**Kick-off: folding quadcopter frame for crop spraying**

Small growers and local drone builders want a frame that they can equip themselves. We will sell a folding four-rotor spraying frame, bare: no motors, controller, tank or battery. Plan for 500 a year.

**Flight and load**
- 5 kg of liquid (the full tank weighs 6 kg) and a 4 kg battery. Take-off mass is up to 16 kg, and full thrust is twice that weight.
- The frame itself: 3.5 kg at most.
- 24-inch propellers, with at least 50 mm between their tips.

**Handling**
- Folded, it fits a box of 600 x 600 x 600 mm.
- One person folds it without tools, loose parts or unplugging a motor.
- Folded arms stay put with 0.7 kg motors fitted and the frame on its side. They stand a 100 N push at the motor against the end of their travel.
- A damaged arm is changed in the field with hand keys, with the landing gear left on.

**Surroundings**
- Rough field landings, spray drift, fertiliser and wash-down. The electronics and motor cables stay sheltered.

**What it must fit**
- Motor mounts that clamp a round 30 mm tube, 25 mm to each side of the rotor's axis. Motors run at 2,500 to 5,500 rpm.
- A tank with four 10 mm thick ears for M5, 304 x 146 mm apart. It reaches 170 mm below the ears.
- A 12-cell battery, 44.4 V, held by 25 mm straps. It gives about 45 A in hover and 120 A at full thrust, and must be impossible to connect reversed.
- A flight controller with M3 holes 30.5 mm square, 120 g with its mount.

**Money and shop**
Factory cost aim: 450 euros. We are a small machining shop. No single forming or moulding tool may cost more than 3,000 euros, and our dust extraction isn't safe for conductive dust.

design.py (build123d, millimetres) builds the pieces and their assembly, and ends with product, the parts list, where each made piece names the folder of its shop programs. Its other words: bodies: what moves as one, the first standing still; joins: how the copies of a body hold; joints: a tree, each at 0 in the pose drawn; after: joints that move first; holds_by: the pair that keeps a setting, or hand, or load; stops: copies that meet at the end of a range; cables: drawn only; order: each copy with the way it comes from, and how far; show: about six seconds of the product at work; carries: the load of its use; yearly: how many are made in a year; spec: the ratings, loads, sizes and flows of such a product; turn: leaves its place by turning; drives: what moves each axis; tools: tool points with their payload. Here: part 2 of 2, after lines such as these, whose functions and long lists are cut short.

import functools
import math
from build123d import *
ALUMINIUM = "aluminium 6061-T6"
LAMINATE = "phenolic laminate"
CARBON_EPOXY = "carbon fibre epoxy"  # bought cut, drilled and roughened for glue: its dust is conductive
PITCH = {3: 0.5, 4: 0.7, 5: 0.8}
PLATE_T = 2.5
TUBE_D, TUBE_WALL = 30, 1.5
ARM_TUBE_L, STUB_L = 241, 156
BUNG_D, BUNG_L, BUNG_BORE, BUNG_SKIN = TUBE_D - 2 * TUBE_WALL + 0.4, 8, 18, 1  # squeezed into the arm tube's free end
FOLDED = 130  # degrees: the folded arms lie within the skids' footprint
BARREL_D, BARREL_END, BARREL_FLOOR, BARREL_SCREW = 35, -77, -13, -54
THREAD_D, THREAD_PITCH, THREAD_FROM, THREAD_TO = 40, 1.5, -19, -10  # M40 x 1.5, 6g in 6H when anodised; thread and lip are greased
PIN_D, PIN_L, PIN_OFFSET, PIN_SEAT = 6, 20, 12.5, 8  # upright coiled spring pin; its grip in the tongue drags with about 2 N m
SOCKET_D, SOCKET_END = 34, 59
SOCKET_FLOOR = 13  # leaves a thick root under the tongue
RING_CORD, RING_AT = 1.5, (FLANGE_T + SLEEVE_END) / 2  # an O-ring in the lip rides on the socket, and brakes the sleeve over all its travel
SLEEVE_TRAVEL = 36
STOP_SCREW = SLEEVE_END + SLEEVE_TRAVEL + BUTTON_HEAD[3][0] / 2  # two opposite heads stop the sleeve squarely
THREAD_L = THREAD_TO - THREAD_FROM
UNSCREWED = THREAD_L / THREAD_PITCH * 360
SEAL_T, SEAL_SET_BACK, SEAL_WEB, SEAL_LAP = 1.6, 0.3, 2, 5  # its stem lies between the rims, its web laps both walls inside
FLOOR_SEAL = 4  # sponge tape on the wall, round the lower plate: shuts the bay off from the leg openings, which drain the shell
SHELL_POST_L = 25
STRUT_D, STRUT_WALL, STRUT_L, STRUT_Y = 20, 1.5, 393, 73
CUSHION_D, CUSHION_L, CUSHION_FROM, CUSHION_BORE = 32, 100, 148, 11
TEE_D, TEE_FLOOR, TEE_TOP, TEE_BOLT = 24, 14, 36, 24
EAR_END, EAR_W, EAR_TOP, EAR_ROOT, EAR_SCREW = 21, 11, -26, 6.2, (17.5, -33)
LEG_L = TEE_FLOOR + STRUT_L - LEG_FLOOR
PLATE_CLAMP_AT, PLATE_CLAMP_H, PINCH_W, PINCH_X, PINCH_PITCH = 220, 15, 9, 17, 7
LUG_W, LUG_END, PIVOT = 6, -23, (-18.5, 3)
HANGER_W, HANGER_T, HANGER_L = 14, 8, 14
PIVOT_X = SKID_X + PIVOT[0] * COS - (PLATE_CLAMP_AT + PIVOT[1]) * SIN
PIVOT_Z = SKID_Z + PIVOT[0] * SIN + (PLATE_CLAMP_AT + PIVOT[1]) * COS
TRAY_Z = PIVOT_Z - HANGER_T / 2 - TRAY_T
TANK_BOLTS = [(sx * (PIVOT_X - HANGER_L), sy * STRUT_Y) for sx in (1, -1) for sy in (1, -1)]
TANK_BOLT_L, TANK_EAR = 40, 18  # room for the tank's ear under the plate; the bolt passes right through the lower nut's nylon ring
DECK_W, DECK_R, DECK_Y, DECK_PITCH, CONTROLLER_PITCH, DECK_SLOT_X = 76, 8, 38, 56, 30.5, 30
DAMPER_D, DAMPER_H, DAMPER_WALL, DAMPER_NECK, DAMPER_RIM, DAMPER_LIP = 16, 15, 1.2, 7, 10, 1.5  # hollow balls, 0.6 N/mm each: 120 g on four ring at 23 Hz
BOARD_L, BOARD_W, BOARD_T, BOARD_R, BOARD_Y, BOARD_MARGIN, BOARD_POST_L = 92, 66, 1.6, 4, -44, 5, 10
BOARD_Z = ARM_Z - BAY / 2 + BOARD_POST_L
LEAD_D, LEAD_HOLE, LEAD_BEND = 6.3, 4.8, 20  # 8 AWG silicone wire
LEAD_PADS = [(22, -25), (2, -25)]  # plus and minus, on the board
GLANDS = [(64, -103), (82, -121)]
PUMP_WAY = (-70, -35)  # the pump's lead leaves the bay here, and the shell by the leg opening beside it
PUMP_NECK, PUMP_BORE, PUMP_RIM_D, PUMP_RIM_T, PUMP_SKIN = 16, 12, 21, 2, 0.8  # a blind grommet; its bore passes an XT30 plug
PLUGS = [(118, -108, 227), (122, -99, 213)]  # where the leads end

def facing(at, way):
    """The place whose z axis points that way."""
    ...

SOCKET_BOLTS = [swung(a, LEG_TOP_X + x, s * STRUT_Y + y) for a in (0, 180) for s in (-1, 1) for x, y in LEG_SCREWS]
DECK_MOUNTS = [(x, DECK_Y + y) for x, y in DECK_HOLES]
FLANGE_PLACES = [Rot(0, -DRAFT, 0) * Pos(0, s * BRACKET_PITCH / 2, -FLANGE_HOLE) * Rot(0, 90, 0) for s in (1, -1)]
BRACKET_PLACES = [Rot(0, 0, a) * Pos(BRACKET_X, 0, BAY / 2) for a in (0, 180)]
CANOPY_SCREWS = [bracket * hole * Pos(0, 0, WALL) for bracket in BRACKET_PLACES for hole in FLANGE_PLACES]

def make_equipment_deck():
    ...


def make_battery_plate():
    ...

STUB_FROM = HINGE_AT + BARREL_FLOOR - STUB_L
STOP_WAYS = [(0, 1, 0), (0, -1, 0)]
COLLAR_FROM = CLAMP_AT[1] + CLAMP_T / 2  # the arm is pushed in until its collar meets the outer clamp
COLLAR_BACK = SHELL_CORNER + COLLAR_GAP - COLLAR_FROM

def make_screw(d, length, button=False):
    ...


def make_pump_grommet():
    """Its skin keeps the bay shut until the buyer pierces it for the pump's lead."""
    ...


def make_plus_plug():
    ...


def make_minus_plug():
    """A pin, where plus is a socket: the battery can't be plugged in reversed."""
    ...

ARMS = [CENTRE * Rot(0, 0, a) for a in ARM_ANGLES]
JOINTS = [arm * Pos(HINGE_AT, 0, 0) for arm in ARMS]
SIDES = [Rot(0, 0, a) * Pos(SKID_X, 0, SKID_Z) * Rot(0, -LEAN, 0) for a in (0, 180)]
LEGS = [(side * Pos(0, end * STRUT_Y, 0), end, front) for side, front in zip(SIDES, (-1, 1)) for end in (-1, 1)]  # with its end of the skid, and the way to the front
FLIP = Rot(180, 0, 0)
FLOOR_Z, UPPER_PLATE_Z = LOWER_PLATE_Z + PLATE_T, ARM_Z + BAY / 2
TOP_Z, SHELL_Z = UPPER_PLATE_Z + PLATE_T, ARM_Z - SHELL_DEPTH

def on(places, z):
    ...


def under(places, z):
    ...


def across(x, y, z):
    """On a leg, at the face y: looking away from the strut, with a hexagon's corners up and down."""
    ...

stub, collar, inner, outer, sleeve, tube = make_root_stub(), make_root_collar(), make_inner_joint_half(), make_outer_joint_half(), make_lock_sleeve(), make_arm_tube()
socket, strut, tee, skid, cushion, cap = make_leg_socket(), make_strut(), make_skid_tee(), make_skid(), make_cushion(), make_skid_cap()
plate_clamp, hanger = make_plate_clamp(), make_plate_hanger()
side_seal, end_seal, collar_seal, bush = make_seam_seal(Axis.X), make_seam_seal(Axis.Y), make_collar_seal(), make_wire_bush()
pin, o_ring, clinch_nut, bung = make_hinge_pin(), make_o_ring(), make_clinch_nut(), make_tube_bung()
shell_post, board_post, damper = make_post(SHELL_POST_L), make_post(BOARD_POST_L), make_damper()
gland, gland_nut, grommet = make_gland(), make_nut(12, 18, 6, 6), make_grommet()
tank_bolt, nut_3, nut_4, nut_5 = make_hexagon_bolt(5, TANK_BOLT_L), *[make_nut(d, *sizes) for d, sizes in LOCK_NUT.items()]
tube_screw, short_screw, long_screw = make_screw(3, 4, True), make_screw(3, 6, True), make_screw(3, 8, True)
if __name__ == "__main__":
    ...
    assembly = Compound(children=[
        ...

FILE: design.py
        *[p * grommet for p in under(GLANDS, SHELL_Z)],  # Lead grommet
        Pos(*PUMP_WAY, FLOOR_Z) * make_pump_grommet(),  # Pump grommet-1
        Pos(PLUGS[0]) * make_plus_plug(),  # Plus plug-1
        Pos(PLUGS[1]) * make_minus_plug(),  # Minus plug-1
        Pos(0, DECK_Y, FLOOR_Z + DAMPER_H) * make_equipment_deck(),  # Equipment deck-1
        *[p * damper for p in on(DECK_MOUNTS, FLOOR_Z)],  # Damper ball
        *[arm * Pos(STUB_FROM, 0, 0) * stub for arm in ARMS],  # Root stub
        *[arm * Pos(COLLAR_FROM, 0, 0) * collar for arm in ARMS],  # Root collar
        *[arm * facing((COLLAR_FROM + COLLAR_BACK, 0, 0), (-1, 0, 0)) * collar_seal for arm in ARMS],  # Collar seal
        *[arm * Pos(STUB_FROM, 0, 0) * bush for arm in ARMS],  # Wire bush
        *[joint * inner for joint in JOINTS],  # Inner joint half
        *[joint * Pos(BARREL_SCREW, 0, -BARREL_D / 2) * FLIP * tube_screw for joint in JOINTS],  # Stub screw
        *[joint * Pos(RING_AT, 0, 0) * Rot(0, 90, 0) * o_ring for joint in JOINTS],  # O-ring
        *[joint * Pos(0, PIN_OFFSET, -PIN_L / 2) * pin for joint in JOINTS],  # Hinge pin
        *[joint * outer for joint in JOINTS],  # Outer joint half
        *[joint * sleeve for joint in JOINTS],  # Lock sleeve
        *[joint * Pos(SOCKET_FLOOR, 0, 0) * tube for joint in JOINTS],  # Arm tube
        *[joint * Pos(SOCKET_FLOOR + ARM_TUBE_L, 0, 0) * Rot(0, 90, 0) * bung for joint in JOINTS],  # Tube bung
        *[joint * facing((STOP_SCREW, 0, 0), side) * Pos(0, 0, SOCKET_D / 2) * tube_screw for side in STOP_WAYS for joint in JOINTS],  # Stop screw
        *[leg * Pos(0, 0, LEG_L) * socket for leg, _, _ in LEGS],  # Leg socket
        *[p * make_screw(4, 10) for p in on(SOCKET_BOLTS, FLOOR_Z)],  # Socket screw
        *[leg * across(EAR_SCREW[0], -EAR_W / 2, LEG_L + EAR_SCREW[1]) * make_screw(3, 10) for leg, _, _ in LEGS],  # Ear screw
        *[leg * Pos(0, 0, TEE_FLOOR) * strut for leg, _, _ in LEGS],  # Strut
        *[leg * tee for leg, _, _ in LEGS],  # Skid tee
        *[leg * across(0, end * TEE_D / 2, TEE_BOLT) * make_screw(3, 30, True) for leg, end, _ in LEGS],  # Tee bolt
        *[leg * across(0, -end * TEE_D / 2, TEE_BOLT) * nut_3 for leg, end, _ in LEGS],  # Tee nut
        *[side * skid for side in SIDES],  # Skid
        *[side * across(0, end * CUSHION_FROM, 0) * cushion for side in SIDES for end in (-1, 1)],  # Cushion
        *[side * across(0, CUSHION_L / 2, 0) * FLIP * cushion for side in SIDES],  # Cushion
        *[side * across(0, end * (CUSHION_FROM + CUSHION_L), 0) * cap for side in SIDES for end in (-1, 1)],  # Skid cap
        *[leg * Pos(0, 0, PLATE_CLAMP_AT) * plate_clamp for leg, _, _ in LEGS],  # Plate clamp
        *[leg * across(PINCH_X, front * PINCH_W / 2, PLATE_CLAMP_AT + s * PINCH_PITCH / 2) * make_screw(3, 14) for leg, _, front in LEGS for s in (1, -1)],  # Pinch screw
        *[leg * across(PINCH_X, -front * PINCH_W / 2, PLATE_CLAMP_AT + s * PINCH_PITCH / 2) * nut_3 for leg, _, front in LEGS for s in (1, -1)],  # Pinch nut
        *[Rot(0, 0, a) * Pos(PIVOT_X, end * STRUT_Y, PIVOT_Z) * hanger for a in (0, 180) for end in (-1, 1)],  # Plate hanger
        *[leg * across(PIVOT[0], -end * HANGER_W / 2, PLATE_CLAMP_AT + PIVOT[1]) * make_screw(4, 20) for leg, end, _ in LEGS],  # Hanger screw
        *[leg * across(PIVOT[0], end * HANGER_W / 2, PLATE_CLAMP_AT + PIVOT[1]) * nut_4 for leg, end, _ in LEGS],  # Hanger nut
        Pos(0, 0, TRAY_Z) * make_battery_plate(),  # Battery plate-1
        *[p * tank_bolt for p in on(TANK_BOLTS, PIVOT_Z + HANGER_T / 2)],  # Tank bolt
        *[p * nut_5 for p in under(TANK_BOLTS, TRAY_Z) + under(TANK_BOLTS, TRAY_Z - TANK_EAR)],  # Tank nut
    ])


# ---------------------------------------------------------------- product

FOUR = range(1, 5)
ABOVE, BELOW = [0, 0, 1], [0, 0, -1]
ANODISED, CARBON = "black anodised", "#2b2b2d plastic"


def way(place, x, y, z):
    return list((place * Pos(x, y, z)).position - place.position)


def point(place, x, y, z):
    return list((place * Pos(x, y, z)).position)


def names(piece, first, last):
    return [f"{piece}-{n}" for n in range(first, last + 1)]


def every(joint, value):
    return {joint.format(n): value for n in FOUR}


def put(copies, side=None, travel=30):
    return {"put": [copies] if isinstance(copies, str) else copies, **({"from": side, "travel": travel} if side else {})}


def made(name, material, finish, **more):
    return {name: {"folder": name.lower().replace(" ", "_"), "material": material, "finish": finish, **more}}


def bought(standard, *pieces, finish="stainless steel", **more):
    return {name: {"bought": standard, "finish": finish, **more} for name in pieces}


def thread(d, start, end, male=False, pitch=None):
    return {"male": male, "d": d, "pitch": pitch or PITCH[d], "from": start, "to": end}


def arm_steps(n, joint):
    out, back = way(joint, 1, 0, 0), way(joint, -1, 0, 0)
    return {"group": f"arm {n}", "steps": [
        put(f"Outer joint half-{n}"), put(f"Inner joint half-{n}", back), put(f"Hinge pin-{n}", ABOVE),
        put(f"@sleeve {n}", out, 90), put(f"Arm tube-{n}", out, 60), *[put(f"Stop screw-{n + 4 * k}", way(joint, *side)) for k, side in enumerate(STOP_WAYS)], put(f"Tube bung-{n}", out),
        put(f"Root stub-{n}", back, 90), put(f"Stub screw-{n}", BELOW), put(f"Root collar-{n}", back, 110), put(f"Collar seal-{n}", back, 110), put(f"Wire bush-{n}", back)]}


def bracket_steps(n, place):
    return {"group": f"bracket {n}", "steps": [
        put(f"Canopy bracket-{n}"), put(names("Clinch nut", 2 * n - 1, 2 * n), BELOW, 20),
        put(names("Clinch nut", 2 * n + 3, 2 * n + 4), way(place * FLANGE_PLACES[0], 0, 0, -1), 25)]}


def leg_steps(n, leg, end, front):
    down, pinch = way(leg, 0, 0, -1), (2 * n - 1, 2 * n)
    return [put(f"Strut-{n}", down, 50), put(f"Ear screw-{n}", way(leg, 0, -1, 0)), put(f"Plate clamp-{n}", down, 230),
            put(names("Pinch screw", *pinch), way(leg, 0, front, 0)), put(names("Pinch nut", *pinch), way(leg, 0, -front, 0))]


def skid_steps(k, side):
    steps = [put(f"Skid-{k}"), put(f"Cushion-{k + 4}", way(side, 0, 1, 0), 330)]
    for n, end in ((2 * k - 1, -1), (2 * k, 1)):
        along = way(side, 0, end, 0)
        steps += [put(f"Skid tee-{n}", along, 210), put(f"Cushion-{n}", along, 120), put(f"Skid cap-{n}", along)]
    return {"group": f"skid {k}", "steps": steps}


def lead(finish, pad, gland, sag, plug):
    """From its pad, under the upper plate to the gland, and down past the battery plate to its plug."""
    start, hole = Vector(pad[0], BOARD_Y + pad[1], BOARD_Z + BOARD_T), Vector(*gland, BOARD_Z + BOARD_T)
    level, rise = (hole - start).normalized(), Vector(ABOVE)
    arch = [(start, ABOVE), (start + (rise + level) * LEAD_BEND, level), (hole + (rise - level) * LEAD_BEND, level), (hole, BELOW)]
    stations = [*arch, ((*gland, SHELL_Z), BELOW), (sag, Vector(plug) - Vector(*gland, SHELL_Z)), (plug, BELOW)]
    return {"d": LEAD_D, "finish": finish, "through": [["frame", list(at), list(heading)] for at, heading in stations]}


POST = "aluminium round spacer M3 x {}, threaded, outside 6, anodised"
SEAM_SEAL = f"self-adhesive EPDM sponge T-seal {2 * SEAL_LAP} x {SEAL_WEB}, stem {SEAL_T}, white, cut to the length of {{}}"
SHELL_SEALS = [*names("Side seal", 1, 2), *names("End seal", 1, 2), "Floor seal-1"]

product = {
    "name": "Folding quadcopter frame for crop spraying",
    "yearly": 500,
    "pieces": {
        **made("Canopy", "ABS", "#f1f1fa plastic"),
        **made("Lower shell", "ABS", "#f1f1fa plastic"),
        **made("Lower plate", LAMINATE, CARBON),
        **made("Upper plate", LAMINATE, CARBON),
        **made("Equipment deck", LAMINATE, CARBON),
        **made("Battery plate", LAMINATE, "#352a28 plastic"),
        **made("Root clamp", ALUMINIUM, ANODISED),
        **made("Plate spacer", ALUMINIUM, "red anodised"),
        **made("Canopy bracket", "aluminium 5052-H32", ANODISED),
        **made("Power board", "FR4", "green"),
        **made("Root stub", CARBON_EPOXY, CARBON),
        **made("Root collar", ALUMINIUM, ANODISED),
        **made("Collar seal", "foam", "#262628 foam"),
        **made("Wire bush", "ABS", "black plastic"),
        **made("Inner joint half", ALUMINIUM, ANODISED, threads=[thread(THREAD_D, [THREAD_TO, 0, 0], [THREAD_FROM, 0, 0], True, THREAD_PITCH)]),
        **made("Outer joint half", ALUMINIUM, ANODISED),
        **made("Lock sleeve", ALUMINIUM, ANODISED, threads=[thread(THREAD_D, [THREAD_FROM, 0, 0], [THREAD_TO, 0, 0], False, THREAD_PITCH)]),
        **made("Arm tube", CARBON_EPOXY, CARBON),
        **made("Leg socket", ALUMINIUM, ANODISED),
        **made("Strut", LAMINATE, CARBON),
        **made("Skid tee", ALUMINIUM, ANODISED),
        **made("Skid", LAMINATE, CARBON),
        **made("Cushion", "foam", "#262628 foam"),
        **made("Skid cap", "rubber EPDM", "black rubber"),
        **made("Plate clamp", ALUMINIUM, ANODISED),
        **made("Plate hanger", ALUMINIUM, ANODISED),
        # Each screw that has no lock nut has a nylon locking patch on its thread.
        **bought("ISO4762 M3x30", "Clamp bolt"),
        **bought("ISO4762 M3x10", "Ear screw"),
        **bought("ISO4762 M3x14", "Pinch screw"),
        **bought("ISO4762 M4x20", "Hanger screw"),
        **bought("ISO4762 M4x10", "Socket screw"),
        **bought(f"ISO4017 M5x{TANK_BOLT_L}", "Tank bolt"),
        **bought("ISO7380 M3x4", "Stub screw", "Stop screw", finish="blackened stainless steel"),  # in shear only: they pin the bonded tubes, and end at the wire way
        **bought("ISO7380 M3x6", "Bracket screw", "Canopy screw", "Board screw"),
        **bought("ISO7380 M3x8", "Spacer screw", "Shell screw"),
        **bought("ISO7380 M3x10", "Clamp screw", "Locating screw"),
        **bought("ISO7380 M3x30", "Tee bolt"),
        **bought("ISO10511 M3", "Tee nut", "Pinch nut"),
        **bought("ISO10511 M4", "Hanger nut"),
        **bought("ISO7040 M5", "Tank nut"),
        **bought("CLINCH M3", "Clinch nut"),
        **bought(f"coiled spring pin ISO 8748 {PIN_D} x {PIN_L}, heavy duty, stainless C", "Hinge pin", material="hardened stainless steel 420, 50 HRC", grams=3.1),
        **bought(f"ORING {SOCKET_D}x{RING_CORD}", "O-ring", finish="black rubber", material="rubber NBR"),
        **bought(POST.format(SHELL_POST_L), "Shell post", finish=ANODISED, material="aluminium", grams=1.5, threads=[thread(3, [0, 0, 0], [0, 0, SHELL_POST_L])]),
        **bought(POST.format(BOARD_POST_L), "Board post", finish=ANODISED, material="aluminium", grams=0.6, threads=[thread(3, [0, 0, 0], [0, 0, BOARD_POST_L])]),
        **bought(f"hollow damper ball {DAMPER_D} x {DAMPER_H} for {DAMPER_NECK} mm holes, 30 Shore A, 0.6 N/mm, for 20 to 60 g", "Damper ball", finish="blue rubber", material="silicone", grams=1.6, flexible=True),
        **bought(SEAM_SEAL.format("a side"), "Side seal", finish="#f1f1fa rubber", material="foam, closed-cell EPDM", grams=2.2),
        **bought(SEAM_SEAL.format("an end"), "End seal", finish="#f1f1fa rubber", material="foam, closed-cell EPDM", grams=2.2),
        **bought(f"self-adhesive EPDM sponge tape {FLOOR_SEAL} x {FLOOR_SEAL}, cut to length", "Floor seal", finish="#262628 foam", material="foam, closed-cell EPDM", grams=2.7),
        **bought("GLAND M12", "Lead gland", finish="black plastic", material="pa6", grams=4),
        **bought("ISO4035 M12x1.5", "Gland nut", finish="black plastic", material="pa6", grams=1.2),
        **bought("rubber grommet for a 12 mm hole, 12 x 8, 2 mm panel", "Lead grommet", finish="black rubber", material="rubber", grams=0.95, flexible=True),
        **bought(f"rubber grommet, blind, for a {PUMP_NECK} mm hole, {PUMP_NECK} x {PUMP_BORE}, {PLATE_T} mm panel", "Pump grommet", finish="black rubber", material="rubber", grams=1.6, flexible=True),
        **bought(f"blind rubber bung for a {TUBE_D - 2 * TUBE_WALL:g} mm bore, {BUNG_L} long", "Tube bung", finish="black rubber", material="rubber EPDM", grams=3.5),
        **bought("5.5 mm anti-spark bullet socket 150 A in a red sleeve", "Plus plug", finish="#d8281e plastic", material="brass", grams=4),
        **bought("5.5 mm bullet pin 150 A in a black sleeve", "Minus plug", finish="black plastic", material="brass", grams=4),
    },
    "bodies": {
        "frame": ["Lower plate-1"],
        **{f"arm {n}": [f"Outer joint half-{n}", f"Arm tube-{n}", f"Stop screw-{n}", f"Stop screw-{n + 4}", f"Tube bung-{n}"] for n in FOUR},
        **{f"sleeve {n}": [f"Lock sleeve-{n}", f"O-ring-{n}"] for n in FOUR},
    },
    "joins": [
        *[[f"Root clamp-{k}", f"Root stub-{n}", "clamp"] for n in FOUR for k in (2 * n - 1, 2 * n)],
        *[[f"Collar seal-{n}", f"Root collar-{n}", "glue"] for n in FOUR],
        *[[seal, "Lower shell-1", "glue"] for seal in SHELL_SEALS],
        *[[f"Damper ball-{n}", plate, "snap"] for n in FOUR for plate in ("Lower plate-1", "Equipment deck-1")],
        *[[f"Skid tee-{n}", tube, "glue"] for n in FOUR for tube in (f"Strut-{n}", f"Skid-{(n + 1) // 2}")],
        *[[f"Root stub-{n}", f"{fitting}-{n}", "glue"] for n in FOUR for fitting in ("Inner joint half", "Root collar", "Wire bush")],
        *[[f"Arm tube-{n}", f"Outer joint half-{n}", "glue"] for n in FOUR],
        *[[f"Tube bung-{n}", f"Arm tube-{n}", "press"] for n in FOUR],
        *[[f"Hinge pin-{n}", f"Inner joint half-{n}", "press"] for n in FOUR],
        *[[f"Clinch nut-{n + k}", f"Canopy bracket-{(n + 1) // 2}", "press"] for n in FOUR for k in (0, 4)],
        *[[f"{clamp}-{n}", f"Strut-{n}", "clamp"] for n in FOUR for clamp in ("Leg socket", "Plate clamp")],
        # Cushions and caps are stretched over the skid, and grip it by their own tension
        *[[f"{soft}-{n}", f"Skid-{(n + 1) // 2}", "press"] for n in FOUR for soft in ("Cushion", "Skid cap")],
        *[[f"Cushion-{k + 4}", f"Skid-{k}", "press"] for k in (1, 2)],
        *[[f"Lead grommet-{n}", "Lower shell-1", "snap"] for n in (1, 2)],
        ["Pump grommet-1", "Lower plate-1", "snap"],
    ],
    "joints": [
        # The sleeve locks the straight arm; the spring pin's friction keeps it folded, even with a motor on it and the frame on its side.
        *[{"name": f"fold {n}", "type": "hinge", "on": "frame", "moves": f"arm {n}", "at": point(joint, 0, PIN_OFFSET, 0), "axis": ABOVE, "range": [0, FOLDED],
           "after": {f"lock {n}.slide": SLEEVE_TRAVEL}, "holds_by": [f"Hinge pin-{n}", f"Outer joint half-{n}"]} for n, joint in zip(FOUR, JOINTS)],
        # For its first 9 mm the sleeve is a nut on the inner half, 1.5 mm a turn, and only then slides and turns freely
        *[{"name": f"lock {n}", "type": "turn-slide", "on": f"arm {n}", "moves": f"sleeve {n}", "at": point(joint, 0, 0, 0), "axis": way(joint, 1, 0, 0),
           "range": {"slide": [0, SLEEVE_TRAVEL], "turn": [0, UNSCREWED]}, "holds_by": [f"O-ring-{n}", f"Outer joint half-{n}"]} for n, joint in zip(FOUR, JOINTS)],
    ],
    "stops": [
        *[{"joint": f"fold {n}", "at": at, "between": [f"Outer joint half-{n}", f"Inner joint half-{n}"]} for n in FOUR for at in (0, FOLDED)],
        *[{"joint": f"lock {n}.slide", "at": at, "between": [f"Lock sleeve-{n}", f"{stop}-{n}"]} for n in FOUR for at, stop in ((0, "Outer joint half"), (SLEEVE_TRAVEL, "Stop screw"))],
    ],
    # One rail: the buyer's 12-cell battery, 44.4 V (50.4 V full), about 45 A in hover and 120 A at full thrust, through the two 8 AWG leads to J1 and J2 of the power board.
    # From there, on the buyer's own cables: J3 to J6 (XT60) to the four motor controllers, through stub, joint and tube; J7 (XT30, 5 A plug-in blade fuse, breaks 1 kA at 58 V) to the pump, through its grommet and a leg opening;
    # J8 (XT30, a 2 A fuse of that kind) to the flight controller's regulator. The motors' path has no fuse, as is usual in aircraft; the cells' protection is the battery's.
    # The frame has no motor, brake, encoder or switch: unplugging the leads cuts everything. They are soldered to the board, whose live pads are then coated with silicone, and gripped by the glands.
    "cables": [  # their ends in the pads and plugs aren't drawn
        lead("#d8281e rubber", LEAD_PADS[0], GLANDS[0], (90, -108, 330), PLUGS[0]),
        lead("black rubber", LEAD_PADS[1], GLANDS[1], (102, -112, 330), PLUGS[1]),
    ],
    "order": [
        *[{"group": f"sleeve {n}", "steps": [put(f"Lock sleeve-{n}"), put(f"O-ring-{n}", way(joint, -1, 0, 0), 40)]} for n, joint in zip(FOUR, JOINTS)],
        *[arm_steps(n, joint) for n, joint in zip(FOUR, JOINTS)],
        *[bracket_steps(n, place) for n, place in zip((1, 2), BRACKET_PLACES)],
        *[skid_steps(k, side) for k, side in zip((1, 2), SIDES)],
        {"group": "top", "steps": [put("Upper plate-1"), put("@bracket 1", BELOW), put("@bracket 2", BELOW), put(names("Bracket screw", 1, 4), ABOVE)]},
        {"group": "tray", "steps": [put("Battery plate-1"), put(names("Plate hanger", 1, 4), ABOVE), put(names("Tank bolt", 1, 4), ABOVE, 40),
                                    put(names("Tank nut", 1, 4), BELOW), put(names("Tank nut", 5, 8), BELOW)]},
        {"group": "shell", "steps": [put("Lower shell-1"), put(SHELL_SEALS[-1], ABOVE), put(SHELL_SEALS[:-1], ABOVE)]},
        {"group": "deck", "steps": [put("Equipment deck-1"), put(names("Damper ball", 1, 4), BELOW)]},
        put("Lower plate-1"),
        put(names("Shell post", 1, 4), BELOW), put(names("Shell screw", 1, 4), ABOVE),
        put(names("Plate spacer", 1, 4), ABOVE), put(names("Spacer screw", 1, 4), BELOW),
        put(names("Lead gland", 1, 2), BELOW), put(names("Gland nut", 1, 2), ABOVE), put("Pump grommet-1", ABOVE),
        put(names("Board post", 1, 4), ABOVE), put(names("Board screw", 1, 4), BELOW), put("Power board-1", ABOVE, 50), put(names("Board screw", 5, 8), ABOVE),
        put("@deck", ABOVE, 50),
        put(names("Root clamp", 1, 8), ABOVE, 50), put(names("Clamp screw", 1, 16), BELOW),
        put("@top", ABOVE, 50), put(names("Spacer screw", 5, 8), ABOVE), put(names("Clamp screw", 17, 24), ABOVE),
        # Each arm goes in, and comes out for repair, by three screws on top of the upper plate.
        *[step for n, arm in zip(FOUR, ARMS) for step in (put(f"@arm {n}", way(arm, 1, 0, 0), 100), put(f"Locating screw-{n}", ABOVE), put(names("Clamp bolt", 2 * n - 1, 2 * n), ABOVE, 40))],
        put("@shell", BELOW, 70), put(names("Shell screw", 5, 8), BELOW), put(names("Lead grommet", 1, 2), BELOW),
        put(["Plus plug-1", "Minus plug-1"], BELOW),  # soldered onto the leads, which by now run through glands and grommets
        put(names("Leg socket", 1, 4), BELOW, 50), put(names("Socket screw", 1, 16), ABOVE, 60),
        *[step for n in (2, 3, 1, 4) for step in leg_steps(n, *LEGS[n - 1])],
        *[put(f"@skid {k}", way(side, 0, 0, -1), 40) for k, side in zip((1, 2), SIDES)],
        *[step for n, (leg, end, _) in zip(FOUR, LEGS) for step in (put(f"Tee bolt-{n}", way(leg, 0, end, 0), 40), put(f"Tee nut-{n}", way(leg, 0, -end, 0), 15))],
        put("@tray", BELOW, 60),
        *[step for n, (leg, end, _) in zip(FOUR, LEGS) for step in (put(f"Hanger screw-{n}", way(leg, 0, -end, 0)), put(f"Hanger nut-{n}", way(leg, 0, end, 0), 15))],
        put("Canopy-1", ABOVE, 80),
        *[put(f"Canopy screw-{n}", way(place, 0, 0, 1)) for n, place in zip(FOUR, CANOPY_SCREWS)],
    ],
    "show": [
        {"move": {**every("lock {}.turn", UNSCREWED), **every("lock {}.slide", THREAD_L)}, "seconds": 1},
        {"move": every("lock {}.slide", SLEEVE_TRAVEL), "seconds": 0.5},
        {"move": every("fold {}", FOLDED), "seconds": 1.6},
        {"move": every("fold {}", 0), "seconds": 1.6},
        {"move": every("lock {}.slide", THREAD_L), "seconds": 0.5},
        {"move": {**every("lock {}.turn", 0), **every("lock {}.slide", 0)}, "seconds": 1},
    ],
    "drives": [],  # sold without motors; arms and sleeves are worked by hand
    "tools": [{"on": "Battery plate-1", "at": [0, 0, TRAY_Z], "payload_kg": 5}],
    "carries": [{"on": ["Battery plate-1"], "newtons": 40}, {"on": names("Tank bolt", 1, 4), "newtons": 60}],  # a 4 kg battery; a tank with 5 litres
    "spec": {
        "grams": 3300,
        "volts": 44.4,
        "loads": [
            {"on": "Arm tube-1", "newtons": 78, "way": ABOVE, "at": point(JOINTS[0], SOCKET_FLOOR + ARM_TUBE_L - TUBE_D, 0, 0)},  # full thrust at 16 kg, alike on all four arms
            {"joint": "fold 1", "newtons": 100},  # a hand, against the fold's stop
        ],
    },
}
